We want to add a robot vacuum with a mop to our home range, for flats with hard floors and short carpet.
It will be sold with the charging dock, 19 V adapter and magnetic boundary tape that we already supply.

1. Volume: 60,000 a year.
2. Size: a round body of the 310 mm class. Ready to mop, and leaving out any bristles, it stays within 360 mm long and 350 mm wide. It must clean under furniture that stands 80 mm off the floor.
3. Mass: no more than 2.5 kg, dry.
4. Power: cordless, 14.4 V, rated at 25 W. It cleans for two hours on a charge and recharges within eight hours.
5. Travel: at least 0.25 m/s on a hard floor, and over door sills up to 14 mm high.
6. Suction: at least 1,000 Pa at the fan, with fine dust filtered from the exhaust.
7. Edges: it must fetch dirt from at least 30 mm beyond the body at the front corners.
8. Dirt: 0.4 litre, emptied without tools.
9. Mopping: 0.1 litre of water, fed slowly to a washable cloth. No water may reach the electronics.
10. Contact: it must notice furniture ahead or to one side, tell which side was hit, and leave no marks.
11. Safety: it must see obstacles, stop before a stair edge and obey the boundary tape.
12. Dock: two spring contacts press up from below, 80 mm apart and 51 mm behind the robot's front. The robot parks within 5 mm of the right place. The supply gives 19 V and 0.6 A. A completely flat robot must wake on the dock.
13. Adapter: its 5.5 x 2.1 mm barrel plug must also fit the robot directly.
14. Service: the owner can change the battery, filters, cloth and any sweeping parts with a screwdriver at most.

The designer's answer:

**What the floor does to a 2 kg robot**

1. **Load cases.** I estimate 2.0 kg dry, or 19.6 N. I allow a third of that on each drive wheel (6.5 N) and a quarter on the nose (5 N).
   - Running into a wall at 0.28 m/s releases ½ × 2 × 0.28² = 0.08 J. Over 3 mm of bumper travel the leaf spring takes only ½ × 0.64 × 3² = 3 mJ of it. I design for 60 N, for which strip and shell must give 2 × 0.075/60 = 2.5 mm at the stops, as their force rises from zero. That isn't shown yet and has to be worked out.
   - Pushing the nose up a 42° ramp at a friction of 0.2 takes 5 × tan(42° + 11°) = 6.6 N.

**Fitting everything into 73 mm**

2. **Order from front to back.** The caster comes first, then the battery, the fan with the suction mouth under its rear edge, and the dirt bin. The wheels stand at the sides, and the main board lies over the battery. The bin is a rear drawer. A bin lifted out of the top would need a hole in the deck, and the drawer also carries the water tank.

3. **Battery.** Four 18650 cells give 14.4 V × 3.5 Ah = 50 Wh. Cells of 2.5 Ah are the same size but give only 36 Wh, too little for two hours. Laid flat they need about 65 x 74 mm, but fan and caster well leave only 54 mm between them. Stacked two by two they take 37 x 70 mm.

4. **Bare suction mouth.** The mouth is 71 x 19 mm, with a rubber lip 1.5 mm off the floor behind it. A 40 mm brush roller would lift carpet dirt better, but the fan's blower starts 33 mm above the floor. For hard floors and short carpet I leave the roller out. Air passes a rubber flap into the bin, rises through foam and a pleated HEPA filter, and leaves through the fan, a foam pad and the side grilles.

**Grip on sills**

5. **Trailing arms.** A 14 mm sill lifts the pan, which clears the floor by 9 mm, by 5 mm. Fixed wheels would then hang free. Each wheel therefore sits on a 51 mm arm that can drop 25 mm. Spring and arm weight press the tyre down with about 2.7 N. Each newton of pull adds 42/50 = 0.84 N, or 2.8 N at rated torque. The total of 5.5 N stays below the 6.5 N load, so the arm stays on its upper stop.

6. **Wheel drive.** The nose ramp needs 3.3 N × 0.0315 m = 0.10 N·m a wheel.
   - The motor gives 2.5 mN·m × 60 × 0.7 = 0.105 N·m rated. A current limit sets the peak at 0.4 N·m.
   - Two stages of 7.75:1 would need a last gear 56 mm across, wider than the 48.6 mm case. Three stages fit.
   - The last mesh carries 0.4/0.0144 = 28 N at peak, about 33 MPa at the tooth root.
   - Acetal runs against nylon in the moulded meshes. The inner bronze bush lies almost under the middle of the tyre.

7. **Nose ramp.** It rises from 9 to 14.7 mm above the floor, ahead of the caster. The bumper's underside is at 17.5 mm, so a 14 mm sill meets the ramp. The inlet frame's two front points hang 2.7 mm below the pan and reach a sill before the tyres do, so they are bevelled at the same 42°.

**Fetching dirt from the edge**

8. **Side brushes.** Two hubs, each with three long nylon tufts, reach 80 mm from their centres. Gears of 30:1 give 0.025 N·m, or 0.3 N at the tips. A felt washer keeps hair out of the bearing, and one screw frees the brush.

**Knowing which side was hit**

9. **Floating bumper.** Two pegs slide in kite-shaped windows, which allow 3 mm back, or 2 mm across with 2 mm back. Long-lever switches sit 30° to each side. A hit from ahead trips both at 1.6 mm, and a side hit trips only its own. One leaf spring returns the bumper, at about 0.64 N/mm. An EPDM strip stands 1.5 mm proud and meets an upright face first.

10. **Sensors.** Three infrared sensors look down at the rim, and three look out through a tinted window. A Hall sensor reads the tape. The front cliff sensor is 34 mm ahead of the trailing caster roller, which leaves 0.12 s to stop.

**Dirt and water at the tail**

11. **Bin.** A latch with 3 mm of travel holds the drawer. Its cover carries the filters and swings up once the bin is out and two clasps are freed.

12. **Tank.** It clips under the bin and stands 13.5 mm out behind the shell. Felt wicks feed the cloth. A pump would need a motor and a wet plug on a part that comes off. The two ABS halves are welded ultrasonically round every wet wall. The tank clears the floor by 3.5 mm, which is 9 − 3.5 = 5.5 mm less than the pan. An upright front edge would catch once the wheels have left a narrow 14 mm sill, so the edge is a 42° ramp. Towards the sides, where the pan curves up, it rises to 10 mm above the floor, so that a sill under the pan meets the slope.

**Power and leads**

13. **Charging.** The charger supplies 16.8 V and 0.5 A, or 8.4 W of the adapter's 11.4 W. Diodes feed the 3.3 V supply from the adapter or the pack, so a flat robot wakes on the dock.

14. **Leads and board.** Each drive has its own plugged lead. Wheel leads have slack at the pivots, and combs hold the long runs. Plugs of different voltage differ in series or pole count. Four pillars pass through the board to the deck, so that a press on the top does not reach the board.

**Making 60,000 a year**

- Shells, housings, bin and tank: injection-moulded ABS, with walls mostly 1.5 to 2 mm and draft along the draw. Slides form the grilles, bumper recesses and bin ports.
- Gears: moulded acetal and nylon. Caster cup: acetal, with sprung axle clips.
- Tyres, lip, seals and buffer strip: pressed rubber.
- Leaf spring and charging pads: stamped from strip and bent.
- Axles and caster stem: cold-headed steel.
- Gaskets, filter foam, felt and cloth: die-cut. The window is cut from sheet and bent hot.
- Bought: motors, fan, pack, switches, sensors, HEPA filter, pins, bushes and screws.

**Assembly**

1. Build the wheel arms. Press each wheel on while an anvil backs the axle, then close the gear case.
2. Build the brush gearboxes.
3. Fit pads, floor sensors, main switch, caster and inlet duct to the chassis.
4. Add the arms, their housings and springs, and the gearboxes.
5. Fit fan and ducts, then leaf spring, bumper switches, main board and jack.
6. Slide in the bin. Lower the upper housing and screw it on from below.
7. Fit bumper, retainer and inlet frame.
8. Plug in the battery while it lies beside its bay, then close the cover. Add brushes and tank.

Battery and brushes come off with a screwdriver. Bin, filters, tank and cloth need no tools.

**Check against the brief**

- Volume: the processes suit it, but cycle times, cavities and assembly time have to be worked out.
- Size: met. 325 mm long, 313 mm wide, 73 mm high in use.
- Mass: 2.0 kg estimated, to be weighed.
- Rated power: met. Fan 12 W, wheels 4 W, brushes 2.4 W and electronics 1.7 W make 20 W.
- Two hours: met with every drive at rated load, where 50/20 = 2.5 h. Cells of 2.5 Ah would last 36/20 = 1.8 h. At the full 25 W it is 50/25 = 2.0 h with nothing to spare, so the run has to be timed.
- Recharge: 3.5/0.5 = 7 h, which leaves only an hour for the taper, so a full charge must be timed.
- Speed: met, 85 rpm × π × 0.063 m = 0.28 m/s.
- Sills: missed on square-edged ones, otherwise to be tested. A square 14 mm edge meets the tyres at 56° and takes a friction of tan 56° = 1.5. This stays open: they need lugs that hook it, or the buyer must be asked whether bevelled sills are enough. At a friction of 0.6 the tyres grip with 7.8 N against the 6.6 N needed at the nose, but with only 6.6 N once the arms drop. The caster's roller then meets the sill 4.5 mm up, at 60°, and takes 5 × tan 60° = 8.7 N, so it must grow or its cup reach lower. At the inlet frame's bevels and the tank's ramp the arms have dropped, and with a full tank the sill carries at most 19.6 + 1.4 − 2 × 5.5 = 10 N. That takes 10 × tan(42° + 11°) = 13.3 N, while the tyres pull 2 × 0.6 × 5.5 = 6.6 N. Over the 6.1 mm of the tank's ramp the run-up has to add (13.3 − 6.6) × 6.1 = 41 mJ, or 0.04 J of its 0.08 J. A robot that stops there may stay caught, so bevels and ramp must be flattened to 22°, where 10 × tan(22° + 11°) = 6.5 N. The cloth's soft hem hangs 2 mm lower still, so the drag has to be tested with the tank full.
- Suction: met at the fan, rated 1,300 Pa. Filtration is to be tested.
- Edges: met, 45 mm beyond the shell.
- Dirt: about 0.40 litre under the filters, with no margin. To be checked by filling.
- Water: about 0.14 litre before the inner fittings are taken off. Volume, feed rate and leaks are to be tested.
- Contact: both-side and one-side trips are met by geometry. Marking is to be tested.
- Obstacles, stairs and tape: sensors provided, stopping to be tested.
- Dock: met. The 16 x 21 mm pads, 80 mm apart and 51 mm behind the front, allow 6.8 and 9.3 mm of error up to their slots. Waking is provided for.
- Adapter plug: the socket is 5.5 x 2.1 mm, but lies 2.3 mm behind the shell in a 7.2 mm hole, so the barrel's length has to be checked.
- Service: met, with a screwdriver for battery and brushes only.

**Weak spots still open**

- The leaf spring has almost no force at rest. With 0.3 N of friction the bumper may stop 0.5 mm short, still clear of the 1.6 mm trip.
- Well above rated torque, the robot rises on its arms. The peak limit must come down to (6.5 − 2.7)/0.84 × 0.0315 = 0.14 N·m.
- The bin's pull depends on gasket firmness, and I expect 10 to 25 N.
- Someone standing on the robot would load the arm stops, which are not sized for that and must be before release.

design.py (build123d, millimetres) builds the pieces and their assembly, and ends with product, the parts list, where each made piece names the folder of its shop programs. Its other words: bodies: what moves as one, the first standing still; joins: how the copies of a body hold; joints: a tree, each at 0 in the pose drawn; stops: copies that meet at the end of a range; couples: gears, screws, belts and cables; followers: pushed along until they touch; rolls: how it runs on the floor; springs: their two ends; cables: drawn only; order: each copy with the way it comes from, and how far; show: about six seconds of the product at work; along: threaded on before the wire is fixed; bends: pressed aside as the other moves; limbs: a latch, tab or flap that bends as part of its piece; yearly: how many are made in a year; spec: the ratings, loads, sizes and flows of such a product; drives: what moves each axis. Part 1 of 4:

FILE: design.py
"""Round robot vacuum and mop. x is forward, y left; the wheels hang at their lower stops, and only the tyres reach z = 0."""

import math
from functools import cache

from build123d import *


# Mouldings and screws
WALL, THIN, DRAFT, LEAD_IN = 2, 1.6, 0.6, 0.3
SMALL_PILOT, SMALL_CLEAR, SMALL_BOSS, SMALL_SINK = 1.75, 2.5, 4.6, 4.8  # for 2.2 thread-forming screws
LARGE_PILOT, LARGE_CLEAR, LARGE_BOSS, LARGE_SINK = 2.3, 3.2, 6, 6.4  # for 2.9 thread-forming screws
PIN, PIN_TIGHT, PIN_LOOSE = 2, 1.98, 2.1  # ISO 2338 dowels and their holes; every seat leaves room for their 0.5 of length tolerance
SIDES = {"Right": -1, "Left": 1}

# Shell
R, FLAT_R = 155, 108
PAN, PAN_RIM, SEAM, SHOULDER, TOP = 34, 42.5, 44, 90, 97  # heights
SHOULDER_R = 154
DECK, DECK_TOP, DECK_R = 93.5, 95.5, 147
DISC_R, STRIP_L, STRIP_W, STRIP_T, STRIP_Z = 141, 254, 12, 1, 96.7
END_X, END_SLANT = -13.7, 22  # where the side walls end behind the bumper
SEAM_ANGLE = 133.2  # where they meet the bin
NOSE_R, LEDGE_R, LEDGE, LEDGE_TOP = 135.5, 142.5, 46, 48
SKIRT_R = 139
RIDE = 25  # the floor in use: the caster rolls on it, the arms lie on their upper stops, and the cloth's pile is pressed 0.4
SHELL_SCREWS = [(60.5, 105.5), (60.5, -105.5), (-12.5, 137), (-12.5, -137), (-83.5, 109), (-83.5, -109), (-19, 59), (-14, -68)]
SHELL_SEAT, SHELL_SPLIT, SHELL_CUP = 66, 68, 70
PILLARS, PILLAR_D = [(51, -7.5), (51, 25.5), (86, 20), (86, -20)], 6  # from the battery bay's walls through the board to the deck
SWITCH_COMB, JACK_COMB, PAD_COMB, LIFT_COMB = (-14, -52), (-52, -77), (118, 12), (44.6, 104)  # forks that hold the long leads
SPRUE = (28, 0)  # where the chassis is gated

# Grilles and jack
GRILLE_FROM, GRILLE_STEP, GRILLE_COLUMNS, GRILLE_TOP, GRILLE_PITCH = 98.2, 1.7, 20, 85, 4
GRILLE_ROWS = [1.3, 1.4, 1.7, 1.9, 2.1, 2, 1.9, 1.7, 1.4, 1.3]  # hole sizes from the top
GRILLE_FULL, GRILLE_OPEN, GRILLE_BESIDE = 7, 8, 5  # full rows, rows that go through, columns beside the bezel
GRILLE_ANGLE = GRILLE_FROM + GRILLE_STEP * (GRILLE_COLUMNS - 1) / 2
BEZEL_W, BEZEL_TOP, JACK_OFFSET, JACK_Z, JACK_D, JACK_L, JACK_FACE = 33, 55.5, -5, 50, 8, 12, 152.5

# Bumper
BUMP, BUMPER_FOOT, BUMPER_TOP, BUMPER_WALL, BUMPER_GAP = 3, 45.5, 98, 2.2, 3.1
WINDOW_R, WINDOW_T, WINDOW_Z0, WINDOW_Z1 = 153.6, 1, 60, 80
BUFFER_SEAT_R, BUFFER_R, BUFFER_TOP = 154, 156.5, 51.5
BUMPER_SCREW_R, BUMPER_SCREW_ANGLES, BUMPER_BOSS_TOP = 148.5, (-85, -40, -15, 15, 40, 85), 52
RETAINER_Z, RETAINER_R, RETAINER_SEAT = 42.5, 139.5, 44.3
BUMP_SIDE, GUIDE, GUIDE_D = 2, (2, 143), 3.4  # a hit from the side moves it so far across and as far back; its two guide pegs
FLOAT = [(0, 0), (-BUMP_SIDE, BUMP_SIDE), (-BUMP, 0), (-BUMP_SIDE, -BUMP_SIDE)]  # the corners of its travel
STRIKER_ANGLE, STRIKER_R, STRIKER_D = 30, 148.5, 3
LEAF_X, LEAF_Z0, LEAF_H, LEAF_T, LEAF_BEND_R = 142.5, 56.5, 6, 0.4, 2.4
LEAF_ROOT, LEAF_ARM, LEAF_SET, LEAF_TAB_W, LEAF_TAB_X, LEAF_SCREW_X, LEAF_PEG_X = 9, 33.6, 6, 8, 122, 126, 131.5
LEAF_SEAT = LEAF_Z0 + LEAF_H + 0.6 + LEAF_BEND_R

# Sensors
CLIFF_R, CLIFF_ANGLES, CLIFF_L, CLIFF_W, CLIFF_Z = 140, (-76, 0, 76), 29, 12, 40.3
CLIFF_EAR, CLIFF_SEAT = 17.5, 52.5
EYE_ANGLES, EYE_R, EYE_SCREW_R, EYE_Z0, EYE_SEAT, EYE_PEGS = (-50, 0, 50), 139, 124.5, 67, 78, [(133, 7), (133, -7)]
HALL, HALL_SCREW, HALL_PEG, HALL_Z0, HALL_SEAT = (124, 27), (122, 38), (122, 42.5), 40.6, 47  # reads the boundary tape through the floor
SWITCH_PITCH, SWITCH_T, SWITCH_HINGE, SWITCH_LIFT, SWITCH_TOUCH = 6.5, 5.8, (-5.4, 5.3), 12.5, 4.5  # 12.8 x 6.5 microswitch, which trips with its lever at 3.5 degrees
SHORT_LEVER, LONG_LEVER, LONG_TOUCH, LONG_REST = 10.8, 26, 16.6, 7  # the bumper's switches have the long lever: they trip after half its travel
LIFT_PRESSED = 0.5  # a dropped wheel presses its switch's lever on past the trip, to this angle

# Wheels; an arm is built with x from axle to pivot and z outward from its inner face
TYRE_R, TREAD_R, RIM_R, RIM_BORE_R, TYRE_W, TYRE_GAP, TREADS = 31.5, 30.2, 27.7, 25.3, 17, 0.5, 20
AXLE_X, ARM_Y, HANG, SWING = -8.5, 107, 44, 32.5
PINION = (0.5, 10, 0.4)  # module, teeth, shift
WHEEL_STAGES = [(PINION, (0.5, 54, -0.4)), ((0.5, 18, 0), (0.5, 50, 0)), ((0.6, 12, 0.3), (0.6, 48, -0.3))]
BRUSH_STAGES = [(PINION, (0.5, 54, -0.4)), ((0.5, 10, 0.4), (0.5, 56, -0.4))]
WHEEL_CENTRES = [small[0] * (small[1] + large[1]) / 2 for small, large in WHEEL_STAGES]
BRUSH_CENTRES = [small[0] * (small[1] + large[1]) / 2 for small, large in BRUSH_STAGES]
ARM, FIRST_U, SECOND_U = sum(WHEEL_CENTRES), sum(WHEEL_CENTRES[1:]), WHEEL_CENTRES[2]
PIVOT_X, PIVOT_Z = AXLE_X + ARM * math.cos(math.radians(HANG)), TYRE_R + ARM * math.sin(math.radians(HANG))
CASE_R, CASE_HALF, CASE_FLOOR, CASE_SEAM, COVER_STEP, COVER_TOP = 24.3, 16.2, 1.8, 8.5, 13, 17.3
CROWN_R, CROWN_HALF, DIMPLE_D = 17.2, 14.6, 11.4
CASE_SCREWS, CASE_SEAT, FLUTE_W, FLUTE_DEEP = [(12.5, 16), (12.5, -16), (-19, 0), (61.5, 0)], 13.4, 7, 0.5
LEVELS = [(2.8, 5.8), (6.3, 9.8), (10.3, 15)]  # the three meshes
FIRST_PIN_Z, SECOND_PIN_Z, SECOND_PIN_TOP = -3.1, -0.2, 16.4  # floors of the gear pins' seats; the second is pressed in to a height, not to its floor
JOURNAL_D, STUB_D = 28, 8  # the arm's pivots
AXLE_D, AXLE_END_D, AXLE_HEX, AXLE_Z = 3.97, 3.6, 6, (-16.5, -10.8, 12.8, 15)
BUSH_D, BUSH_L, BUSH_SEAT, BUSH_Z = 8, 4, 2.9, (-10.5, 0)
HORN_R, HORN_EYE, HORN_PEG, HORN_T, HORN_BACK, HORN_FRONT = 23, 106, 95, 3, 2.8, 2.5  # angles from the robot's x
WELL_X0, WELL_X1, WELL_Y0, WELL_Y1, HOOD_ROOF = -54.8, 45.7, 87.5, 125.7, 84
WELL_OPENING = [(24.5, 88.2), (24.5, 125), (-43, 125), (-43, 111), (-53.3, 111), (-53.3, 88.2)]
HOOD_SCREWS = [(53.1, 95), (-1, 132.8), (-8, 80)]
HOOD_TOP = HOOD_ROOF + THIN
SPRING_Y, SPRING_D, SPRING_WIRE, SPRING_POST_X, SPRING_POST_D = ARM_Y + CASE_SEAM - HORN_T / 2, 6, 0.6, -40, 3.6
MOTOR_PITCH, MOTOR_BOSS, MOTOR_SHAFT = 17, 6.4, 8  # face of the 370 and 500 can motors
WHEEL_THREAD, BRUSH_THREAD = (3, 0.5, 4), (2.5, 0.45, 3.2)  # their tapped holes: diameter, pitch, depth

# Side brushes; a gearbox is built with x from brush to motor
BRUSH_X, BRUSH_Y, BRUSH_TURN, BRUSH_POSE = 78, 92, 65, 70
DISH_R, DISH_FLAT_R, DISH_Z, COLLAR_R, COLLAR_Z = 39.5, 24, 42.5, 15.4, 41.7
HUB_R, HUB_Z0, HUB_Z1, HUB_SEAT, HUB_NECK, HUB_ARM_R = 15, 35.5, 41.3, 38.2, 44.3, 27
TUFT_ROOT_R, TUFT_Z, TUFT_SLOPE, TUFT_TIP_R = 20, 38.7, 19.5, 80
BOX_Z0, BOX_Z1, BOX_R, BOX_EARS = 48.3, 56.6, 16.3, [(22, 19.5), (22, -19.5)]
BRUSH_SHAFT_D, BRUSH_SHAFT_FLATS, BRUSH_LEVELS = 7, 5, [(53.5, 56), (50.1, 53.1)]
BRUSH_THRUST_D = 3.8  # the rings between which the brush gear runs
BRUSH_MOTOR_U, BRUSH_GEAR_U, BRUSH_PIN_Z = sum(BRUSH_CENTRES), BRUSH_CENTRES[1], BOX_Z0 - 0.7

# Caster, pads, battery, main switch
CASTER_X, CASTER_R, CASTER_WELL_R, TRAIL, ROLLER_D, ROLLER_W = 112, 18, 19.3, 6, 18, 14
CASTER_CEILING, CASTER_TUBE_TOP, STEM_D, STEM_COLLAR, CLIP_GROOVE = 54, 64, 4, 7, (3.2, 0.65)
RAMP_X, RAMP_ANGLE, RAMP_L, RAMP_HALF = 129, 42, 10, 25  # the ramp ahead of the caster, on which the nose rides up a sill
PAD_X, PAD_Y, PAD_L, PAD_W, PAD_T, PAD_SEAT, PAD_TAB = 105.5, 40, 16, 21, 0.3, 34.5, 4
PAD_RELIEF = (1.2, 0.6)  # beside each tab
BLADE_W, BLADE_H, TERMINAL_Z = 2.8, 9.5, (2.5, 14.5)  # the blade for a 2.8 x 0.3 push-on terminal, over the pad's seat
CLIP_L, CLIP_END = 5.6, 5.4  # the rollers' axle clips: their length above the axle, and the end of their pocket from the roller
BATTERY_X, COVER_L, COVER_W, COVER_SCREW_Y, COVER_EAR_D = 68.5, 43, 84, 44.5, 10.5
PACK_L, PACK_W, PACK_Y, BAY_ROOF, PACK_PAD = 37, 70, -3, 75, (18, 60, 3)  # the bay takes a pack of 38 x 38 x 71
PACK_Z = BAY_ROOF - PACK_L
PACK_SOCKET_Y, PACK_SOCKET_L, PACK_SOCKET_W, PACK_PLUG_Z, PACK_NOSE = 35.5, 10.6, 5.2, 62, (81, 66)
ROCKER_X, ROCKER_Y, ROCKER_Z = -32, -68, 39

# Air path
MOUTH_X0, MOUTH_X1, MOUTH_HALF = -35, -16, 35.5
FRAME = [(11.5, 57), (5, 65), (-14.5, 48.5), (-47, 45), (-47, 0)]
FRAME_INSIDE = [(MOUTH_X0 - 1.5, 0), (MOUTH_X0 - 1.5, 37.5), (-10, 39.5)]
FRAME_SCREWS = [(3.5, 57.5), (3.5, -57.5), (-12.5, 44), (-12.5, -44), (-41.5, 39.5), (-41.5, -39.5), (-42.5, 0)]
FRAME_Z, FRAME_SEAT, FRAME_BEVEL_X = 31.3, 33, 9.8  # the bevel on its front points meets the pan at that x
PORT_X, INLET_Z0, INLET_Z1, OUTLET_Z0, OUTLET_Z1, OUTLET_HALF = -60.35, 44, 58, 76.4, 85.6, 26
DUCT_SCREW, DUCT_SEAT, PORT_HALF, PORT_FOOT = (-26, 42.5), 42.4, 40, 39.5
FAN_X, FAN_R, FAN_Z0, FAN_Z1, FAN_EAR_Y, FAN_SEAT, FAN_EYE = 4, 33, 58, 73, 41, 59, 30
FAN_DUCT_Z0, FAN_DUCT_Z1, FAN_GASKET_T, GASKET_T = 75, 87, 3, 4
NOZZLE_ANGLE, NOZZLE_OFFSET, NOZZLE_W, NOZZLE_Z0, NOZZLE_L, EXHAUST_L, EXHAUST_TOP = 109, 23, 20, 62, 40, 87, 89

# Bin
BIN_X, BIN_HALF, BIN_FLARE, BIN_SPLIT, RUNNER_W, RUNNER_X = -63, 81, 9.4, 71, 3, -108
BIN_HEAD = SHOULDER + 0.3
HINGE_X, HINGE_Y, KNUCKLE_R, KNUCKLE_W, COVER_KNUCKLE_W = -60.2, 54, 2.6, 5, 3.5
CLASP_X, CLASP_HALF, CLASP_EYE, CLASP_Z, CLASP_T, CLASP_RIB = -114, 4, 2.2, 60, 1.6, 1
SEAL_FOOT, SEAL_H, SEAL_FIN, SEAL_BITE = (1.8, 2.8), 2.7, 0.9, 0.3  # the cover's lip seal, from the inside of the bin's rim
FILTER_X0, FILTER_X1, FILTER_HALF, FILTER_SEAT, FOAM_T, HEPA_T, FILTER_PLAY, FILTER_LEDGE = -116, -72, 55, 69.5, 5, 10, 0.4, 3.2
FILTER_GASKET, LID_GASKET = (3, 2), (2, 1.4)  # free and squeezed; soft foam, 14 kPa at most at 25 %
HEPA_Z = BIN_SPLIT + THIN + FILTER_GASKET[1]
LID_Z, LID_HOOK_X, LID_REAR_HOOK_X, LID_CATCH_Y, LID_CATCH_Z, LID_LEDGE_X = SHOULDER - THIN, BIN_X - THIN - 0.7, -133.25, 68, 77, -66.4
LID_BARB_Z = LID_CATCH_Z - 0.03
LID_BARB, LID_RAMP_L, LID_RAMP_H, LID_RAMP_HALF = 1.6, 2.5, 1, 60  # the filter lid's barbs, and the ramp along its front edge
LATCH_X, LATCH_BACK, LATCH_HALF, LATCH_Z, LATCH_TRAVEL = -143, -136, 13.5, 75.6, 3
BARB_X, BARB_H, BARB_RAMP = -146.5, 2.6, 15  # the latch's barbs
LATCH_FLOOR, LATCH_STEM, LATCH_SPRING_TOP, LATCH_SPRING_D, LATCH_WIRE = 48, 4.4, 68, 6.4, 0.5
BIN_ROLLER, TANK_ROLLER, SMALL_ROLLER_D, SMALL_ROLLER_W = (-107, 36.2), (-148, RIDE + 6.3), 11, 8

# Tank and cloth
TANK_R, TANK_HALF, TANK_X, TANK_Z0, TANK_SEAM, TANK_TOP, TANK_STEP_X, TANK_STEP_Z, TANK_GAP = 168.5, 143.5, -56.5, 28.5, 30, 49.5, -80.5, 41, 0.4
TANK_WALL, DAM_R, RIDGE_W, RIDGE_H, FLASH_TRAP = 1.5, 126, 0.7, 0.4, 0.3
CATCH_X, CATCH_Y, CATCH_Z, CATCH_W, CATCH_POCKET = -67.3, 68, 44, 9, 6.5
TAIL_CATCH_X, TAIL_CATCH_Z, TAIL_CATCH_HALF = -153.8, 46.9, 6.5
BEAD_X, BEAD_D, FILL_X = -61.3, 3.6, -161.8
WICK, WICK_D, WICK_T, WICK_TOP = (-125, 50), 6, 3, 31  # it stands 0.5 into the cloth
CLOTH_R, CLOTH_HALF, CLOTH_X, CLOTH_T, PILE_X, PILE_HALF, BINDING_W = 164.5, 139, -59.5, 1.5, -69.5, 82, 3.5
HOOK_TAPE, HOOK_TAPE_ANGLE, HOOK_TAPE_SIZE = (-109, 104), 45, (54, 9)

# Boards
BOARD_T, BOARD_Z, BOARD_X0, BOARD_X1, BOARD_X2, BOARD_WING, BOARD_HALF = 1.6, 81.5, 42, 73, 119, 72, 43
BOARD_SCREWS, BOARD_HOLE = [(56, 34), (56, -34), (104, 13), (104, -13)], 2.7
PLUG_Z, PAD_LEAD_Z = BOARD_Z + BOARD_T + 2.4, 70  # where leads run
KEY_L, KEY_W, KEY_Y, KEY_Z = 73, 8, 21, 96.4
KEY_EAR, KEY_FOOT, KEY_SEAT = 7, 5.5, DECK_TOP - 1.2  # half the key bar's foot along x and y, and the floor of its pocket
KEY_BOARD_Z, KEY_BOARD_W, KEY_BOARD_Y0, KEY_BOARD_Y1, KEY_SCREW_Y, KEY_SOCKET_Y, TACT_H = 88.6, 16, -38, 50, 33, 43, 4.3


def tan(degrees):
    return math.tan(math.radians(degrees))


def polar(r, degrees, at=(0, 0)):
    return at[0] + r * math.cos(math.radians(degrees)), at[1] + r * math.sin(math.radians(degrees))


def pan_z(r):
    """Height of the underside at that radius."""
    return PAN + max(r - FLAT_R, 0) * (PAN_RIM - PAN) / (R - FLAT_R)


def wall_r(z):
    """Outer radius of the shell at that height."""
    return R - (R - SHOULDER_R) * (z - SEAM) / (SHOULDER - SEAM)


def bin_y(x):
    """Half the bin's width at that x."""
    return BIN_HALF + (BIN_X - x) * tan(BIN_FLARE)


def end_x(y):
    """The slanted line on which the side walls end."""
    return END_X + (R - abs(y)) * tan(END_SLANT)


def mirrored(points):
    """A half outline completed across y = 0."""
    return [*points, *[(p[0], -p[1], *p[2:]) for p in reversed(points) if p[1]]]


def outline(points, radius=0):
    """A sketch through corners (x, y) or (x, y, radius)."""
    face = Face(Wire.make_polygon([p[:2] for p in points]))
    for x, y, r in ((*p, radius)[:3] for p in points):
        if r:
            face = face.fillet_2d(r, [face.vertices().sort_by_distance((x, y, 0))[0]])
    return face if face.normal_at().Z > 0 else -face


def oblong(x0, x1, y0, y1, radius=0):
    return outline([(x0, y0), (x1, y0), (x1, y1), (x0, y1)], radius)


def disc(d, at=(0, 0)):
    return Face(Wire.make_circle(d / 2, Plane((*at, 0))))


def slot(a, b, width):
    """A sketch with round ends about a and b."""
    with BuildSketch(mode=Mode.PRIVATE) as sketch:
        SlotCenterPoint(((a[0] + b[0]) / 2, (a[1] + b[1]) / 2), b, width)
    return sketch.face()


def merged(first, *more, less=(), within=None):
    """One sketch of several."""
    with BuildSketch(mode=Mode.PRIVATE) as sketch:
        add([first, *more])
        if less:
            add(list(less), mode=Mode.SUBTRACT)
        if within:
            add(within, mode=Mode.INTERSECT)
    return sketch.face()


def rise(sketch, z0, z1, draft=DRAFT):
    """The sketch, laid at z0 and extruded to z1; it narrows on the way by the draft, or widens if that is negative."""
    solid = Solid.extrude(sketch.moved(Pos(0, 0, z0)), (0, 0, z1 - z0))
    if not draft:
        return solid
    flanks = [face for face in solid.faces() if abs(face.normal_at().Z) < 0.5]
    return solid.draft(flanks, Plane((0, 0, z0), z_dir=(0, 0, z1 - z0)), draft)


def across(sketch, y0, y1):
    """A sketch in x and z, extruded along y."""
    return Solid.extrude(Plane.XZ.offset(-y0) * sketch, (0, y1 - y0, 0))


def along(sketch, x0, x1, draft=0):
    """A sketch in y and z, extruded along x."""
    return Plane.YZ * rise(sketch, x0, x1, draft)


def post(at, d, z0, z1, draft=0):
    """A round boss or hole, d across at z0."""
    plane, far = Plane((*at, z0), z_dir=(0, 0, z1 - z0)), d / 2 - abs(z1 - z0) * tan(draft)
    return Solid.make_cone(d / 2, far, abs(z1 - z0), plane) if draft else Solid.make_cylinder(d / 2, abs(z1 - z0), plane)


def pilot(at, d, mouth, floor):
    """A deep hole for a thread-forming screw, with lead-in and draft."""
    r, way = d / 2 + 0.05, math.copysign(1, floor - mouth)
    return spin([(0, mouth), (r + LEAD_IN, mouth), (r, mouth + way * LEAD_IN), (r - abs(floor - mouth) * tan(0.5), floor), (0, floor)], at=at)


def lead_in(at, d, mouth, way, size=LEAD_IN):
    """The chamfer at the mouth of a hole that runs up (1) or down (-1) from there."""
    return post(at, d + 2 * size + 0.2, mouth - way * 0.1, mouth + way * (size + 0.1), 45)


def peg(at, d, root, tip):
    """A peg with a chamfered tip."""
    return spin([(0, root), (d / 2, root), (d / 2, tip - math.copysign(1.5 * LEAD_IN, tip - root)), (d / 2 - LEAD_IN, tip), (0, tip)], at=at)


def comb(at, angle, foot, bottom, top):
    """A post with a fork, into which leads that run at that angle are pressed"""
    side = [(0.8, bottom), (0.85, top - 1.8), (0.65, top - 1.3), (1.3, top + 0.1)]
    with BuildPart(mode=Mode.PRIVATE) as fork:
        add(rise(oblong(-0.7, 0.7, -2.1, 2.1), top, foot, -DRAFT))
        if bottom - foot > 10:
            join(rise(oblong(-3, 3, -0.6, 0.6), bottom - 1, foot, -DRAFT))
        cut(along(outline([*side, *[(-y, z) for y, z in reversed(side)]]), -2, 2))
    return Pos(*at) * turned(fork.part, angle)


def rod(a, b, d):
    way = Vector(b) - Vector(a)
    return Solid.make_cylinder(d / 2, way.length, Plane(a, z_dir=way))


def spin(profile, start=0, end=360, at=(0, 0)):
    """A profile in radius and z, revolved from one angle to another."""
    return Solid.revolve(Plane.XZ * outline(profile), end - start, Axis.Z).moved(Pos(*at) * Rot(0, 0, start))


def turned(shape, degrees):
    return shape.moved(Rot(0, 0, degrees))


def pair(*shapes):
    """Features of the left side, with their mirror images."""
    return [*shapes, *(shape.mirror(Plane.XZ) for shape in shapes)]


def join(*features):
    add(list(features))


def cut(*features):
    add(list(features), mode=Mode.SUBTRACT)


def keep(feature):
    add(feature, mode=Mode.INTERSECT)


def teeth(gear, gap_first=False):
    """An involute outline; the wheel of a pair has a gap on its x axis and gives all the backlash."""
    module, count, shift = gear
    pitch = module * count / 2
    base, root, tip = pitch * math.cos(math.radians(20)), pitch - (1.25 - shift) * module, pitch + ((1 if gap_first else 0.85) + shift) * module
    thick = module * (math.pi / 2 + 2 * shift * tan(20) - (0.2 if gap_first else 0))
    involute = lambda r: math.sqrt(max(r * r / base / base - 1, 0)) - math.acos(min(base / r, 1))
    half = lambda r: math.degrees(thick / 2 / pitch + involute(pitch) - involute(r))
    start = max(base, root)
    radii, edges = [start + (tip - start) * k for k in (0, 0.15, 0.4, 0.7, 1)], []
    for k in range(count):
        middle = 360 / count * (k + gap_first / 2)
        up, down = [polar(r, middle - half(r)) for r in radii], [polar(r, middle + half(r)) for r in reversed(radii)]
        edges += [Edge.make_spline([Vector(p) for p in up]), Edge.make_line(up[-1], down[0]), Edge.make_spline([Vector(p) for p in down])]
        floor = [polar(root, middle + half(start)), polar(root, middle + 360 / count - half(start))]
        if base > root:
            floor = [down[-1], *floor, polar(start, middle + 360 / count - half(start))]
        edges += [Edge.make_line(a, b) for a, b in zip(floor, floor[1:])]
    return Face(Wire(edges))


def brush_place(side):
    return Pos(BRUSH_X, side * BRUSH_Y) * Rot(0, 0, -side * BRUSH_TURN)


def cliff_place(angle):
    """A cliff sensor's ear points toward the nose."""
    return Rot(0, 0, angle) * Pos(CLIFF_R, 0) * Rot(0, 0, 180 if angle > 0 else 0)


def placed(place, *point):
    return tuple((place * Pos(*point)).position)


def lever_height(angle, touch=SWITCH_TOUCH):
    """How far a microswitch's lever stands from its mounting holes where it is pushed."""
    return SWITCH_HINGE[1] + (touch - SWITCH_HINGE[0]) * tan(angle) + 0.15


def switch_place(x, y, z, tip):
    """A microswitch lying on its pegs, its lever toward +x and the lever's tip toward tip x y."""
    return Plane((x, y, z + SWITCH_T * (tip > 0)), x_dir=(0, tip, 0), z_dir=(0, 0, -tip)).location


# Each bumper switch faces its striker, so that a hit from one side trips that side's switch alone
BUMP_SWITCHES = [Rot(0, 0, s * STRIKER_ANGLE) * switch_place(STRIKER_R - STRIKER_D / 2 - 0.04 - lever_height(LONG_REST, LONG_TOUCH), -s * LONG_TOUCH, LEDGE_TOP, s) for s in SIDES.values()]


def guide_plan():
    """The window in which the left guide peg floats; the leaf spring centres it in the V at the front."""
    return Pos(*GUIDE) * Face(outline(FLOAT).outer_wire().offset_2d(GUIDE_D / 2 + 0.02))


def ahead(shift):
    """All that lies ahead of the side walls' ends."""
    return outline(mirrored([(200, 175), (end_x(175) + shift, 175), (end_x(130) + shift, 130)]))


def wedge(start, end):
    return outline([(0, 0), *(polar(260, start + (end - start) * k / 2) for k in range(3))])


def bay(gap, front=None):
    """The bin's plan, widened by the gap and open to the rear."""
    front = BIN_X + gap if front is None else front
    return outline(mirrored([(front, bin_y(front) + gap), (-175, bin_y(-175) + gap)]))


def bowl(lift):
    """All that lies under the plain underside, raised by lift."""
    reach = R + 25 - lift
    return spin([(0, 20 + lift), (reach, 20 + lift), (reach, pan_z(reach) + lift), (FLAT_R, PAN + lift), (0, PAN + lift)])


@cache
def underside(lift):
    """All that lies under the chassis, raised by lift: the bowl, the brushes' dishes, and the plateau of pads and caster with its ramp."""
    foot, head = (polar(far, RAMP_ANGLE, (RAMP_X, PAN + lift)) for far in (-1, RAMP_L))
    with BuildPart(mode=Mode.PRIVATE) as under:
        add(bowl(lift))
        cut(rise(oblong(91, 118 - lift / 2, -55 + lift / 2, 55 - lift / 2, 4), PAN + lift, PAN + lift + 6, -30), post((CASTER_X, 0), 43 - lift, PAN + lift, PAN + lift + 6, -20))
        join(across(outline([foot, (head[0], foot[1]), head]), -RAMP_HALF, RAMP_HALF))
        join(*[spin([(0, 30), (DISH_R + 1, 30), (DISH_R + 1, PAN + lift - 0.5), (DISH_FLAT_R, DISH_Z + lift), (0, DISH_Z + lift)], at=(BRUSH_X, s * BRUSH_Y)) for s in SIDES.values()])
    return under.part


def bay_wall():
    """The plan of the wall round the bin, which chassis and upper housing share."""
    inner = [(BIN_X + 1.6, 0), (BIN_X + 1.6, bin_y(BIN_X + 1.6) + 0.5), (RUNNER_X, bin_y(RUNNER_X) + 0.5), (-102.5, 110.8)]  # it turns out ahead of the bin's clasps
    outer = [(-101, 110.4), (RUNNER_X + 2, bin_y(RUNNER_X + 2) + 0.5 + THIN), (BIN_X + 1.6 + THIN, bin_y(BIN_X + 1.6 + THIN) + 0.5 + THIN), (BIN_X + 1.6 + THIN, 0)]
    return outline([*[(x, -y) for x, y in reversed(inner[1:])], *inner[1:], *outer[:-1], *[(x, -y) for x, y in reversed(outer[:-1])]])


def battery_cover_plan(gap):
    ears = [slot((BATTERY_X, -COVER_SCREW_Y), (BATTERY_X, COVER_SCREW_Y), COVER_EAR_D + 2 * gap)]
    return merged(oblong(BATTERY_X - COVER_L / 2 - gap, BATTERY_X + COVER_L / 2 + gap, -COVER_W / 2 - gap, COVER_W / 2 + gap, 2.5 + gap), *ears)


def socket_plan(grow):
    return oblong(-PACK_SOCKET_L / 2 - grow, PACK_SOCKET_L / 2 + grow, -PACK_SOCKET_W / 2 - grow, PACK_SOCKET_W / 2 + grow)


def cliff_plan(length, width):
    return slot((0, (width - length) / 2), (0, (length - width) / 2), width)


def well_plan(grow=0):
    return oblong(WELL_X0 - grow, WELL_X1 + grow, WELL_Y0 - grow, WELL_Y1 + grow, 1 + grow)


def to_well(point):
    """The nearest place in the left wheel well's wall."""
    return min(max(point[0], WELL_X0 - 1), WELL_X1 + 1), min(max(point[1], WELL_Y0 - 1), WELL_Y1 + 1)


def saddles():
    """The two bearings of the left arm, half in the chassis and half in the wheel housing."""
    return [rod((PIVOT_X, WELL_Y0 - 4, PIVOT_Z), (PIVOT_X, WELL_Y0 + 2, PIVOT_Z), JOURNAL_D + 0.3), rod((PIVOT_X, WELL_Y1 - 2, PIVOT_Z), (PIVOT_X, WELL_Y1 + 4, PIVOT_Z), STUB_D + 0.3)]


def hub_collar():
    """A low ring with three ribs round the left brush's hub keeps threads out; beyond the nose wall it hangs from the ledge."""
    at, ring_plan = (BRUSH_X, BRUSH_Y), merged(disc(2 * COLLAR_R + 2.4), less=[disc(2 * COLLAR_R)])
    with BuildPart(mode=Mode.PRIVATE) as collar:
        add(rise(Pos(*at) * ring_plan, COLLAR_Z, DISH_Z + 1, 0))
        join(rise(merged(Pos(*at) * ring_plan, less=[disc(2 * NOSE_R - 2)]), DISH_Z + 1, LEDGE + 1, 0),
             *[Pos(*at) * turned(rise(oblong(COLLAR_R - 1.6, COLLAR_R + 0.5, -0.5, 0.5), COLLAR_Z, DISH_Z + 1, 0), 120 * k) for k in range(3)])
    return collar.part


@cache
def make_chassis():
    low, floor = PAN + 1, PAN + WALL
    box_screws = [placed(brush_place(s), *p)[:2] for s in SIDES.values() for p in BOX_EARS]
    hood_screws = [(x, s * y) for s in SIDES.values() for x, y in HOOD_SCREWS]
    large = [*((p, BOX_Z0, 41) for p in box_screws), *((p, PIVOT_Z, 44 if p[0] > WELL_X1 else 41.5) for p in hood_screws), *(((FAN_X, s * FAN_EAR_Y), FAN_SEAT, floor) for s in SIDES.values())]
    small = [*((p, 41, PAN - 1, 40.2) for p in FRAME_SCREWS), *(((DUCT_SCREW[0], s * DUCT_SCREW[1]), DUCT_SEAT, DUCT_SEAT + 1, floor) for s in SIDES.values())]
    with BuildPart() as nose:  # the wall behind the bumper, and the ledge that the bumper slides on
        add(spin([(NOSE_R - WALL - 0.2, low), (NOSE_R + 1, low), (NOSE_R + 1, LEDGE - 1), (LEDGE_R, LEDGE - 1), (LEDGE_R, LEDGE_TOP), (NOSE_R - WALL, LEDGE_TOP)], -100, 100))
        join(*pair(rise(oblong(GUIDE[0] - 7, GUIDE[0] + 5, 137, GUIDE[1] + 5.5, 1), LEDGE - 1, LEDGE_TOP, 0)))
        keep(rise(ahead(0.6), low - 1, LEDGE_TOP + 1, 0))
        cut(*pair(rise(guide_plan(), LEDGE - 2, LEDGE_TOP + 1, 0)))
    with BuildPart() as rim:  # the side walls' seat and lip
        add(spin([(150.6, 40), (R - WALL - 0.2, 40), (R - WALL - 0.35, SEAM + 2.5), (150.9, SEAM + 2.5)], 96.5, SEAM_ANGLE - 2))
        cut(turned(rise(oblong(140, 160, -BEZEL_W / 2 - 3, BEZEL_W / 2 + 3), 39, SEAM + 5, 0), GRILLE_ANGLE))
        join(rise(outline([(end_x(y) - back, y) for y, back in ((132, -0.3), (151.5, -0.3), (151.5, WALL), (132, WALL))]), SEAM, low, 0))
        join(*[turned(rise(oblong(147.6, 150.3, y - 0.8, y + 0.8), 50, 40, -DRAFT), GRILLE_ANGLE) for y in (-BEZEL_W / 2 + 1.5, BEZEL_W / 2 - 1.5)])
    with BuildPart() as well:
        add(rise(merged(well_plan(THIN), less=[well_plan()]), PIVOT_Z, low - 1, -DRAFT))
        join(*[rise(slot(p, to_well(p), 1.2), PIVOT_Z - 1, low - 1, -DRAFT) for p in HOOD_SCREWS])  # ribs tie the bosses to it
        cut(*saddles())
    with BuildPart() as bin_bay:
        add(rise(bay_wall(), BIN_SPLIT - WALL, low - 1, -DRAFT))
        cut(along(outline(notch(PORT_HALF + 0.3, PORT_FOOT - 0.3, 75)), -66, -55), *pair(rise(oblong(-66, -55, HINGE_Y - 7, HINGE_Y + 7), 66.5, 75, 0)))
    with BuildPart() as fittings:  # all that stands on the floor
        join(nose.part, bin_bay.part, *pair(*rim.solids(), well.part), rise(oblong(CASTER_X + CASTER_WELL_R + 0.6, NOSE_R - 1, -4.5, 4.5), LEDGE_TOP, PAN, -DRAFT))
        join(rise(battery_cover_plan(WALL), floor + WALL, PAN, 0), rise(oblong(BATTERY_X - 21, BATTERY_X + 21, -40, 40, 2.6), BAY_ROOF + WALL, PAN, -DRAFT),
             post((CASTER_X, 0), 2 * (CASTER_WELL_R + THIN), CASTER_CEILING + WALL, PAN, -DRAFT) & rise(oblong(CASTER_X - CASTER_WELL_R - 1.1, R, -30, 30), CASTER_CEILING + WALL, PAN, -DRAFT),
             post((CASTER_X, 0), 8, CASTER_TUBE_TOP, CASTER_CEILING, -DRAFT),
             rise(oblong(ROCKER_X - 12.3, ROCKER_X + 12.3, ROCKER_Y - 15.5, ROCKER_Y + 15.5, 3), ROCKER_Z + WALL, PAN, -DRAFT))
        join(*[post(p, LARGE_SINK + 2.8, SHELL_CUP, PAN, -DRAFT) for p in SHELL_SCREWS], *[post(p, LARGE_BOSS, top, PAN, -DRAFT) for p, top, _ in large],
             *[post(p, SMALL_BOSS, top, PAN, -DRAFT) for p, top, _, _ in small], *pair(post((BATTERY_X, COVER_SCREW_Y), LARGE_BOSS, 46.5, PAN, -DRAFT)))
        join(turned(rise(oblong(JACK_FACE - JACK_L - 7.5, JACK_FACE - JACK_L - 0.15, JACK_OFFSET - 0.7, JACK_OFFSET + 0.7), JACK_Z + 1, PAN, -DRAFT), -GRILLE_ANGLE))  # backs the jack against its plug
        join(post(HALL_SCREW, SMALL_BOSS, HALL_SEAT, PAN, -DRAFT), rise(slot(HALL_SCREW, HALL_PEG, 2.2), HALL_SEAT, PAN, -DRAFT), peg(HALL_PEG, 1.9, HALL_SEAT - 1, HALL_SEAT + 2),
             comb(SWITCH_COMB, 0, PAN, PLUG_Z - 5.1, PLUG_Z + 2.6), comb(JACK_COMB, 90, PAN, PLUG_Z - 2, PLUG_Z + 2.6), comb(PAD_COMB, 90, CASTER_CEILING + 1, PAD_LEAD_Z - 0.7, PAD_LEAD_Z + 2.6))
        cut(underside(WALL / 2))
    with BuildPart() as chassis:
        add(underside(WALL))
        cut(underside(0))
        keep(spin([(0, 30), (R - 0.15, 30), (R - 0.15, PAN_RIM), (R, SEAM), (R - WALL - 1, SEAM), (R - WALL - 1, 50), (0, 50)]))
        join(*fittings.solids())
        cut(spin([(NOSE_R - 0.3, 30), (170, 30), (170, LEDGE), (NOSE_R, LEDGE)], -100, 100) & rise(ahead(0), 25, 55, 0))
        join(*pair(hub_collar()))
        # Cliff sensor pockets; bosses and pegs for board, leaf spring and bumper switches
        join(*[cliff_place(a) * rise(cliff_plan(CLIFF_L, CLIFF_W), LEDGE_TOP - 1, CLIFF_Z, 1) for a in CLIFF_ANGLES],
             *[cliff_place(a) * post((0, CLIFF_EAR), SMALL_BOSS, CLIFF_SEAT, LEDGE + 0.5, DRAFT) for a in CLIFF_ANGLES])
        join(*[post(p, SMALL_BOSS, BOARD_Z, BAY_ROOF + 1 if p[0] < 90 else CASTER_CEILING + 1, -DRAFT) for p in BOARD_SCREWS], *pair(post((85, 31), 3, BOARD_Z, BAY_ROOF + 1, -DRAFT)),
             *[post(p, PILLAR_D, DECK - 0.1, BAY_ROOF + 1, -DRAFT) for p in PILLARS],
             post((LEAF_SCREW_X, 0), SMALL_BOSS, LEAF_SEAT, CASTER_CEILING + 1, -DRAFT), rise(oblong(LEAF_SCREW_X + 1.5, LEAF_PEG_X + 1, -1.1, 1.1), LEAF_SEAT, CASTER_CEILING + 1, -DRAFT),
             peg((LEAF_PEG_X, 0), 1.8, LEAF_SEAT - 1, LEAF_SEAT + 1.2),
             *[peg(placed(switch, k * SWITCH_PITCH / 2, 0)[:2], 2.04, LEDGE_TOP - 1, LEDGE_TOP + 5) for switch in BUMP_SWITCHES for k in (-1, 1)])
        # Openings
        cut(rise(bay(0.6, BIN_X + 1), BIN_SPLIT, 25), *pair(rise(merged(wedge(SEAM_ANGLE, 150), less=[disc(2 * 151.6)]), 25, 50, 0), rise(outline(WELL_OPENING, 0.8), 25, 45, 0)),
            rise(oblong(MOUTH_X0, MOUTH_X1, -MOUTH_HALF, MOUTH_HALF, 1), 30, 40, 0), *pair(post((BRUSH_X, BRUSH_Y), 13.8, 40, 46)))
        cut(rise(battery_cover_plan(0.25), PAN - 1, floor, 0), rise(oblong(BATTERY_X - 19.4, BATTERY_X + 19.4, -38.4, 38.4, 1), BAY_ROOF, PAN, -DRAFT),
            Pos(BATTERY_X, PACK_SOCKET_Y) * rise(socket_plan(0.1), BAY_ROOF - 1, BAY_ROOF + 3, 0), *pair(pilot((BATTERY_X, COVER_SCREW_Y), LARGE_PILOT, PAN, 45.2)),
            post((CASTER_X, 0), 2 * CASTER_WELL_R, PAN - 1, CASTER_CEILING, DRAFT), post((CASTER_X, 0), STEM_D + 0.15, CASTER_CEILING - 1, CASTER_TUBE_TOP + 1),
            rise(oblong(ROCKER_X - 10.7, ROCKER_X + 10.7, ROCKER_Y - 14, ROCKER_Y + 14, 2), PAN - 1, ROCKER_Z, 2),
            rise(oblong(ROCKER_X - 6.5, ROCKER_X + 6.5, ROCKER_Y - 9.7, ROCKER_Y + 9.7), ROCKER_Z - 1, ROCKER_Z + 3, 0))  # cut-out of a 21 x 15 rocker switch
        pack_end = PACK_Y + PACK_W / 2 + 0.6
        join(along(outline([(pack_end, BAY_ROOF + 0.5), (pack_end + 0.1, 64), (39.4, 57), (39.4, BAY_ROOF + 0.5)]), BATTERY_X - 13, BATTERY_X - 9)
             & rise(oblong(BATTERY_X - 12, BATTERY_X - 10.4, 30, 40), BAY_ROOF + 0.5, 56))  # a rib with a ramp keeps the pack clear of its plug
        cut(*pair(rise(oblong(PAD_X - PAD_L / 2 - 3, PAD_X + PAD_L / 2 + 3, PAD_Y - PAD_W / 2 - 3, PAD_Y + PAD_W / 2 + 3, 2), PAN - 1, PAD_SEAT, 0),
                  *[rise(oblong(PAD_X + k * PAD_L / 2 - 0.6, PAD_X + k * PAD_L / 2 + 0.6, PAD_Y - PAD_TAB / 2 - 0.2, PAD_Y + PAD_TAB / 2 + 0.2), PAN - 1, floor + 1, 0) for k in (-1, 1)],
                  rise(oblong(PAD_X - BLADE_W / 2 - 0.2, PAD_X + BLADE_W / 2 + 0.2, PAD_Y - PAD_W / 2 - 0.6, PAD_Y - PAD_W / 2 + 0.6), PAN - 1, floor + 1, 0)),
            rise(merged(oblong(14, 44.5, -49, 49, 3), less=[disc(9, SPRUE)]), PAN - 1, PAN + 0.25, 0))  # seat of the rating label, round the sprue
        cut(*[cliff_place(a) * feature for a in CLIFF_ANGLES for feature in (rise(cliff_plan(CLIFF_L - 3.6, CLIFF_W - 3.6), CLIFF_Z + 1.5, LEDGE_TOP + 1, -DRAFT),
                                                                            rise(cliff_plan(22.4, 5.6), 30, CLIFF_Z + 2, 0), post((0, CLIFF_EAR), SMALL_PILOT, LEDGE + 0.9, CLIFF_SEAT + 1))],
            *[turned(rise(oblong(CLIFF_R - 4.1, CLIFF_R, -2, 2), CLIFF_Z - 1, CLIFF_Z + 2, 0), a) for a in CLIFF_ANGLES])  # each window has a notch on its inner side
        cut(*[post(p, LARGE_SINK, SHELL_SEAT, 30, -DRAFT) for p in SHELL_SCREWS], *[post(p, LARGE_CLEAR, SHELL_SEAT - 1, SHELL_SPLIT + 1) for p in SHELL_SCREWS],
            *[pilot(p, LARGE_PILOT, top, bottom) for p, top, bottom in large], *[post(p, SMALL_PILOT, a, b) for p, _, a, b in small],
            *[pilot(p, SMALL_PILOT, BOARD_Z, BAY_ROOF + 1 if p[0] < 90 else 65) for p in BOARD_SCREWS], pilot((LEAF_SCREW_X, 0), SMALL_PILOT, LEAF_SEAT, CASTER_CEILING + WALL))
        # Cups that locate the upper housing's bosses, the pillars' cores, and the caster stem's lead-in
        cut(*[feature for p in SHELL_SCREWS for feature in (post(p, LARGE_BOSS + 0.6, SHELL_SPLIT, SHELL_CUP + 1), lead_in(p, LARGE_BOSS + 0.6, SHELL_CUP, -1, 0.7))],
            *[post(p, PILLAR_D - 2.8, DECK, BAY_ROOF + WALL, DRAFT) for p in PILLARS], lead_in((CASTER_X, 0), STEM_D + 0.15, CASTER_CEILING, 1), pilot(HALL_SCREW, SMALL_PILOT, HALL_SEAT, HALL_SEAT - 6))
    return chassis.part


def notch(half, z0, z1, draft=1):
    """Corners in y and z of a notch that widens from z0 to z1."""
    wide = half + abs(z1 - z0) * tan(draft)
    return [(-half, z0), (half, z0), (wide, z1), (-wide, z1)]


def grille_holes():
    """The left grille; its lowest rows are dimples."""
    holes = []
    for row, d in enumerate(GRILLE_ROWS):
        z = GRILLE_TOP - row * GRILLE_PITCH
        for column in range(GRILLE_COLUMNS):
            if row < GRILLE_FULL or not GRILLE_BESIDE <= column < GRILLE_COLUMNS - GRILLE_BESIDE:
                x, y = polar(wall_r(z), GRILLE_FROM + column * GRILLE_STEP)
                holes.append(rod((x, y + 2, z), (x, y - (2 * WALL if row < GRILLE_OPEN else 0.75), z), d))  # all along y, as the slide draws
    return holes


def bezel_plan(gap):
    half, top = BEZEL_W / 2 + gap, BEZEL_TOP + gap
    return outline([(-half - 0.12, SEAM - gap), (half + 0.12, SEAM - gap), (half, top, 1 + gap), (-half, top, 1 + gap)])


def bezel_notch():
    return turned(along(bezel_plan(0.15), 148, 160), GRILLE_ANGLE)


HOUSING_INSIDE = [(R - WALL, SEAM), (SHOULDER_R - WALL, SHOULDER - 0.2), (150.8, TOP - WALL)]
BUMPER_INSIDE = [(R - BUMPER_WALL, BUMPER_FOOT), (SHOULDER_R + 0.2 - BUMPER_WALL, SHOULDER + 0.7), (150.8, DECK_TOP + 0.1)]


def bin_opening():
    return rise(merged(wedge(SEAM_ANGLE, 360 - SEAM_ANGLE), within=oblong(-200, -60, -200, 200)), BIN_HEAD, SEAM - 1, -DRAFT)

@cache
def plain_housing():
    with BuildPart() as sides:
        add(spin([(R, SEAM), (SHOULDER_R, SHOULDER), (152.3, TOP, 1), (DISC_R + 0.4, TOP), (DISC_R + 0.3, DECK_TOP), (DISC_R - 3, DECK_TOP), (DISC_R - 3, DECK), (143, DECK), (143.5, TOP - WALL),
                  *reversed(HOUSING_INSIDE)], 85, 275))
        join(*pair(rise(outline([(end_x(y) - back, y) for y, back in ((142.6, 0.6), (158, 0.6), (158, 2.7), (142.6, 2.7))]), TOP - 1, SEAM, 0.5)
                   & spin([(135, SEAM), (R - 1, SEAM), (SHOULDER_R - 1, SHOULDER), (151.6, TOP - 1), (135, TOP - 1)], 85, 100)))
        cut(rise(ahead(0), SEAM - 1, TOP + 1, -0.55), bin_opening())
    with BuildPart() as skirt:  # the wall behind the bumper, which also keeps the bumper switches on their pegs
        add(spin([(SKIRT_R - 0.7, LEDGE_TOP), (SKIRT_R + 0.7, LEDGE_TOP), (SKIRT_R + 1.12, DECK + 1), (SKIRT_R - 1.12, DECK + 1)], -92, 92))
        notches = [(0, 22, EYE_SEAT), *((a, 12, EYE_SEAT) for a in EYE_ANGLES if a), *((s * (STRIKER_ANGLE - 7), 12, LEDGE_TOP + SWITCH_T + 0.1) for s in SIDES.values()), *((s * 74, 22, 62) for s in SIDES.values())]
        cut(*[turned(along(outline(notch(half, top, 40)), 125, 150), angle) for angle, half, top in notches])
    with BuildPart() as bin_bay:
        add(rise(bay_wall(), BIN_SPLIT + 0.3, DECK_TOP - 0.2, -DRAFT))
        cut(along(outline(notch(PORT_HALF + 0.3, BIN_HEAD, 60)), -66, -55), *pair(rise(oblong(-66, -55, HINGE_Y - 7, HINGE_Y + 7), 60, 74.3, 0)))
    with BuildPart(mode=Mode.PRIVATE) as housing:
        add(sides.part)
        join(rise(merged(disc(2 * DECK_R), within=ahead(-1.2)), DECK, DECK_TOP, 0), post((0, 0), 2 * DISC_R - 2, DECK, DECK_TOP))
        join(skirt.part, bin_bay.part)
        # Ribs over the bin, the latch's catch, the key bar's seat, bosses, and pads that keep the lift switches on their pegs
        join(*[rise(oblong(-134, BIN_X + 2.2, y - 0.6, y + 0.6), BIN_HEAD, DECK + 1, -DRAFT) for y in (-48, -24, 24, 48)],
             rise(oblong(BARB_X - 1.5, BARB_X - 0.1, -LATCH_HALF - 2.5, LATCH_HALF + 2.5), BIN_HEAD, TOP - 1, -DRAFT),
             rise(oblong(-KEY_EAR - THIN, KEY_EAR + THIN, -KEY_FOOT - 1.2, KEY_FOOT + 1.2), KEY_SEAT - THIN, DECK + 1, 0),
             *[rise(oblong(x - 0.6, x + 0.6, -half, half), DECK - 2.5, DECK + 1, 0) for x, half in ((-100, 86), (-45, 78), (-25, 50), (25, 78))])
        join(*[post(p, LARGE_BOSS, SHELL_SPLIT, DECK + 1, -DRAFT) for p in SHELL_SCREWS], *[post(polar(EYE_SCREW_R, a), SMALL_BOSS, EYE_SEAT, DECK + 1, -DRAFT) for a in EYE_ANGLES],
             *pair(post((0, KEY_SCREW_Y), SMALL_BOSS, KEY_BOARD_Z + BOARD_T, DECK + 1), Pos(*LIFT_SWITCH) * rise(oblong(1.8, 3, -5, 5), HOOD_TOP + SWITCH_T + 0.1, DECK + 1, 0)))
        # Two pegs aim each obstacle sensor
        join(*[turned(feature, a) for a in EYE_ANGLES for p in EYE_PEGS for feature in (post(p, 2.8, EYE_SEAT, DECK + 1, -DRAFT), peg(p, 2, EYE_SEAT + 1, EYE_SEAT - 2.4))])
        cut(*[pilot(p, LARGE_PILOT, SHELL_SPLIT, DECK - 2) for p in SHELL_SCREWS], *[pilot(polar(EYE_SCREW_R, a), SMALL_PILOT, EYE_SEAT, DECK) for a in EYE_ANGLES],
            *pair(post((0, KEY_SCREW_Y), SMALL_PILOT, 85, TOP), rise(oblong(-6, 6, 7, KEY_SCREW_Y - 4, 1), DECK - 1, TOP, 0)),
            rise(oblong(-KEY_EAR - 0.1, KEY_EAR + 0.1, -KEY_FOOT - 0.1, KEY_FOOT + 0.1), KEY_SEAT, TOP, 0))
        cut(*pair(bezel_notch()))
    return housing.part


@cache
def make_upper_housing():
    plain = plain_housing()
    with BuildPart() as housing:
        add(plain)
        cut(*pair(*grille_holes()))
    return housing.part


@cache
def make_top_disc():
    with BuildPart() as plate:
        add(spin([(0, DECK_TOP), (DISC_R, DECK_TOP), (DISC_R, DECK_TOP + WALL, 0.8), (0, DECK_TOP + WALL)]))
        cut(rise(cliff_plan(STRIP_L + 0.3, STRIP_W + 0.3), STRIP_Z, TOP + 2, 0), rise(cliff_plan(KEY_L + 0.6, KEY_W + 0.6), DECK, TOP + 2, 0))
    return plate.part


@cache
def make_top_strip():
    with BuildPart() as strip:
        with BuildSketch():
            SlotOverall(STRIP_L, STRIP_W, rotation=90)
            SlotOverall(KEY_L + 0.6, KEY_W + 0.6, rotation=90, mode=Mode.SUBTRACT)
        extrude(amount=STRIP_T)
    return strip.part


@cache
def make_key_bar():
    """The top disc shuts its foot in a pocket of the deck; each half bends down onto its switch."""
    with BuildPart() as bar:
        add(rise(cliff_plan(KEY_L, KEY_W), KEY_Z, KEY_Z + 1.4, 0))
        chamfer(bar.edges().group_by(Axis.Z)[-1], 0.3)
        # Foot and plungers
        join(rise(oblong(-KEY_EAR, KEY_EAR, -KEY_FOOT, KEY_FOOT), KEY_SEAT, DECK_TOP, 0), rise(oblong(-KEY_W / 2, KEY_W / 2, -KEY_FOOT, KEY_FOOT), DECK_TOP, KEY_Z, 0),
             *pair(post((0, KEY_Y), 2.4, KEY_BOARD_Z + BOARD_T + TACT_H + 0.05, KEY_Z)))
        cut(rise(oblong(1.2 - KEY_W / 2, KEY_W / 2 - 1.2, 1.2 - KEY_FOOT, KEY_FOOT - 1.2), DECK, KEY_Z, 0))
    return bar.part


def bezel_blank():
    """Built with x outward; its flange lies behind the wall."""
    with BuildPart(mode=Mode.PRIVATE) as bezel:
        add(along(bezel_plan(0), 148, 160))
        keep(spin([(wall_r(z) - back, z) for z, back in ((SEAM, 0), (60, 0), (60, WALL + 0.3), (SEAM, WALL + 0.3))], -20, 20))
        join(along(oblong(-BEZEL_W / 2 - 2, BEZEL_W / 2 + 2, SEAM + 0.6, BEZEL_TOP + 2), 146, 160)
             & spin([(wall_r(z) - back, z) for z, back in ((SEAM, WALL + 0.05), (60, WALL + 0.05), (60, WALL + 1.3), (SEAM, WALL + 1.3))], -20, 20))
    return bezel.part


@cache
def make_jack_bezel():
    with BuildPart() as bezel:
        add(bezel_blank())
        join(along(disc(JACK_D + 2.4, (JACK_OFFSET, JACK_Z)), JACK_FACE + 0.5, JACK_FACE - 3, 1))
        cut(rod((140, JACK_OFFSET, JACK_Z), (JACK_FACE, JACK_OFFSET, JACK_Z), JACK_D - 0.06), rod((150, JACK_OFFSET, JACK_Z), (160, JACK_OFFSET, JACK_Z), 7.2),
            Plane.YZ * lead_in((JACK_OFFSET, JACK_Z), JACK_D - 0.06, JACK_FACE - 3, 1))
    return bezel.part


@cache
def make_blank_bezel():
    with BuildPart() as bezel:  # closes the other side's jack opening
        add(bezel_blank())
    return bezel.part


@cache
def make_bumper():
    with BuildPart() as bumper:
        add(spin([(R, BUMPER_FOOT), (SHOULDER_R + 0.2, SHOULDER + 1), (152.5, BUMPER_TOP, 1), (DISC_R, BUMPER_TOP), (DISC_R, BUMPER_INSIDE[-1][1]), *reversed(BUMPER_INSIDE)], -100, 100))
        cut(post((BUMP_SIDE, 0), 2 * (DISC_R + BUMP_SIDE + 0.3), DECK, BUMPER_TOP + 1))
        keep(rise(ahead(BUMPER_GAP), SEAM - 1, BUMPER_TOP + 1, 0.55))
        join(*[turned(rise(merged(disc(SMALL_BOSS + 0.4, (BUMPER_SCREW_R, 0)), oblong(BUMPER_SCREW_R, R - 1.6, -0.8, 0.8)), BUMPER_BOSS_TOP, BUMPER_FOOT, DRAFT), a) for a in BUMPER_SCREW_ANGLES])
        cut(*[post(polar(BUMPER_SCREW_R, a), SMALL_PILOT, BUMPER_FOOT - 1, BUMPER_BOSS_TOP + 1) for a in BUMPER_SCREW_ANGLES])
        cut(spin([(WINDOW_R, WINDOW_Z0 - 0.1), (160, WINDOW_Z0 - 0.1), (160, WINDOW_Z1 + 0.1), (WINDOW_R, WINDOW_Z1 + 0.1)], -90.05, 90.05),
            spin([(BUFFER_SEAT_R, BUMPER_FOOT - 1), (160, BUMPER_FOOT - 1), (160, BUFFER_TOP), (BUFFER_SEAT_R, BUFFER_TOP)], -90.05, 90.05), *eye_openings())
    return bumper.part


def eye_openings():
    """Behind the window, for the obstacle sensors"""
    z0, z1, (x, _) = WINDOW_Z0 + 4, WINDOW_Z1 - 2.5, polar(WINDOW_R, EYE_ANGLES[-1])
    return [along(oblong(-14, 14, z0, z1, 2), 148, 160), *pair(across(oblong(x - 11, x + 11, z0, z1, 2), 100, 135))]


@cache
def make_window():
    with BuildPart() as window:
        with BuildSketch(Plane.XZ):
            with Locations((WINDOW_R, WINDOW_Z0)):
                Rectangle(WINDOW_T, WINDOW_Z1 - WINDOW_Z0, align=Align.MIN)
        add(revolve(axis=Axis.Z, revolution_arc=180, mode=Mode.PRIVATE), rotation=(0, 0, -90))
    return window.part


@cache
def make_buffer_strip():
    with BuildPart() as strip:
        add(spin([(BUFFER_SEAT_R, BUMPER_FOOT), (BUFFER_R, BUMPER_FOOT, 0.8), (BUFFER_R - 0.1, BUFFER_TOP, 1.2), (BUFFER_SEAT_R, BUFFER_TOP)], -90, 90))
        cut(*pair(rise(outline([(-1, R - 0.2), (9, BUFFER_R + 0.1), (9, 160), (-1, 160)]), 40, 55, 0)))  # its ends run out to the shell
    return strip.part


@cache
def make_bumper_retainer():
    with BuildPart() as retainer:
        add(spin([(RETAINER_R, RETAINER_Z), (R - 0.3, RETAINER_Z, 1.8), (R - 0.2, BUMPER_FOOT), (RETAINER_R, BUMPER_FOOT)], -100, 100))
        keep(rise(ahead(BUMPER_GAP), 40, 50, 0))
        room = BUMP_SIDE + 0.4  # round the cliff sensors' pockets, wherever the bumper floats
        reliefs = [cliff_place(a) * cliff_plan(CLIFF_L + 2 * room, CLIFF_W + 2 * room) for a in CLIFF_ANGLES]
        cut(*[rise(Pos(BUMP_SIDE, 0) * relief, 40, 50, 0) for relief in reliefs], *pair(post((BRUSH_X, BRUSH_Y), 53, 40, 50)))
        join(*pair(peg(GUIDE, GUIDE_D, BUMPER_FOOT - 1, LEDGE_TOP - 0.1), post(polar(STRIKER_R, STRIKER_ANGLE), STRIKER_D + 0.12, BUMPER_FOOT - 0.5, 53, DRAFT)))
        screws = [polar(BUMPER_SCREW_R, a) for a in BUMPER_SCREW_ANGLES]
        cut(*[post(p, SMALL_SINK, 40, RETAINER_SEAT) for p in screws], *[post(p, SMALL_CLEAR, 40, 50) for p in screws])
    return retainer.part


@cache
def make_leaf_spring():
    """Two arms press the bumper forward; the tab between them is screwed down"""
    middle, top = LEAF_X + LEAF_T / 2, LEAF_Z0 + LEAF_H
    with BuildPart() as leaf:
        with BuildSketch(Plane.XY.offset(LEAF_Z0)):
            with BuildLine() as path:
                tips = [polar(LEAF_ARM, s * (90 - LEAF_SET), (middle, s * LEAF_ROOT)) for s in SIDES.values()]
                FilletPolyline(tips[0], (middle, -LEAF_ROOT), (middle, LEAF_ROOT), tips[1], radius=LEAF_BEND_R + LEAF_T / 2)
            trace(path.line, line_width=LEAF_T)
        extrude(amount=LEAF_H)
        join(across(outline([(LEAF_X, top - 1), (LEAF_X + LEAF_T, top - 1), (LEAF_X + LEAF_T, LEAF_SEAT + LEAF_T, LEAF_BEND_R + LEAF_T), (LEAF_TAB_X, LEAF_SEAT + LEAF_T),
                             (LEAF_TAB_X, LEAF_SEAT), (LEAF_X, LEAF_SEAT, LEAF_BEND_R)]), -LEAF_TAB_W / 2, LEAF_TAB_W / 2))
        cut(post((LEAF_SCREW_X, 0), SMALL_CLEAR, top, 70), post((LEAF_PEG_X, 0), 2, top, 70))
    return leaf.part


@cache
def make_battery_cover():
    with BuildPart() as cover:
        add(rise(battery_cover_plan(0), PAN, PAN + WALL, 0))
        cut(*pair(post((BATTERY_X, COVER_SCREW_Y), LARGE_CLEAR, 30, 40), post((BATTERY_X, COVER_SCREW_Y), LARGE_SINK, 30, PAN + 0.8)))
    return cover.part


@cache
def make_battery_pad():
    """Stuck to the cover, it presses the pack against the bay's roof"""
    length, width, thick = PACK_PAD
    with BuildPart() as pad:
        with BuildSketch():
            RectangleRounded(length, width, 1)
        extrude(amount=thick)
    return pad.part
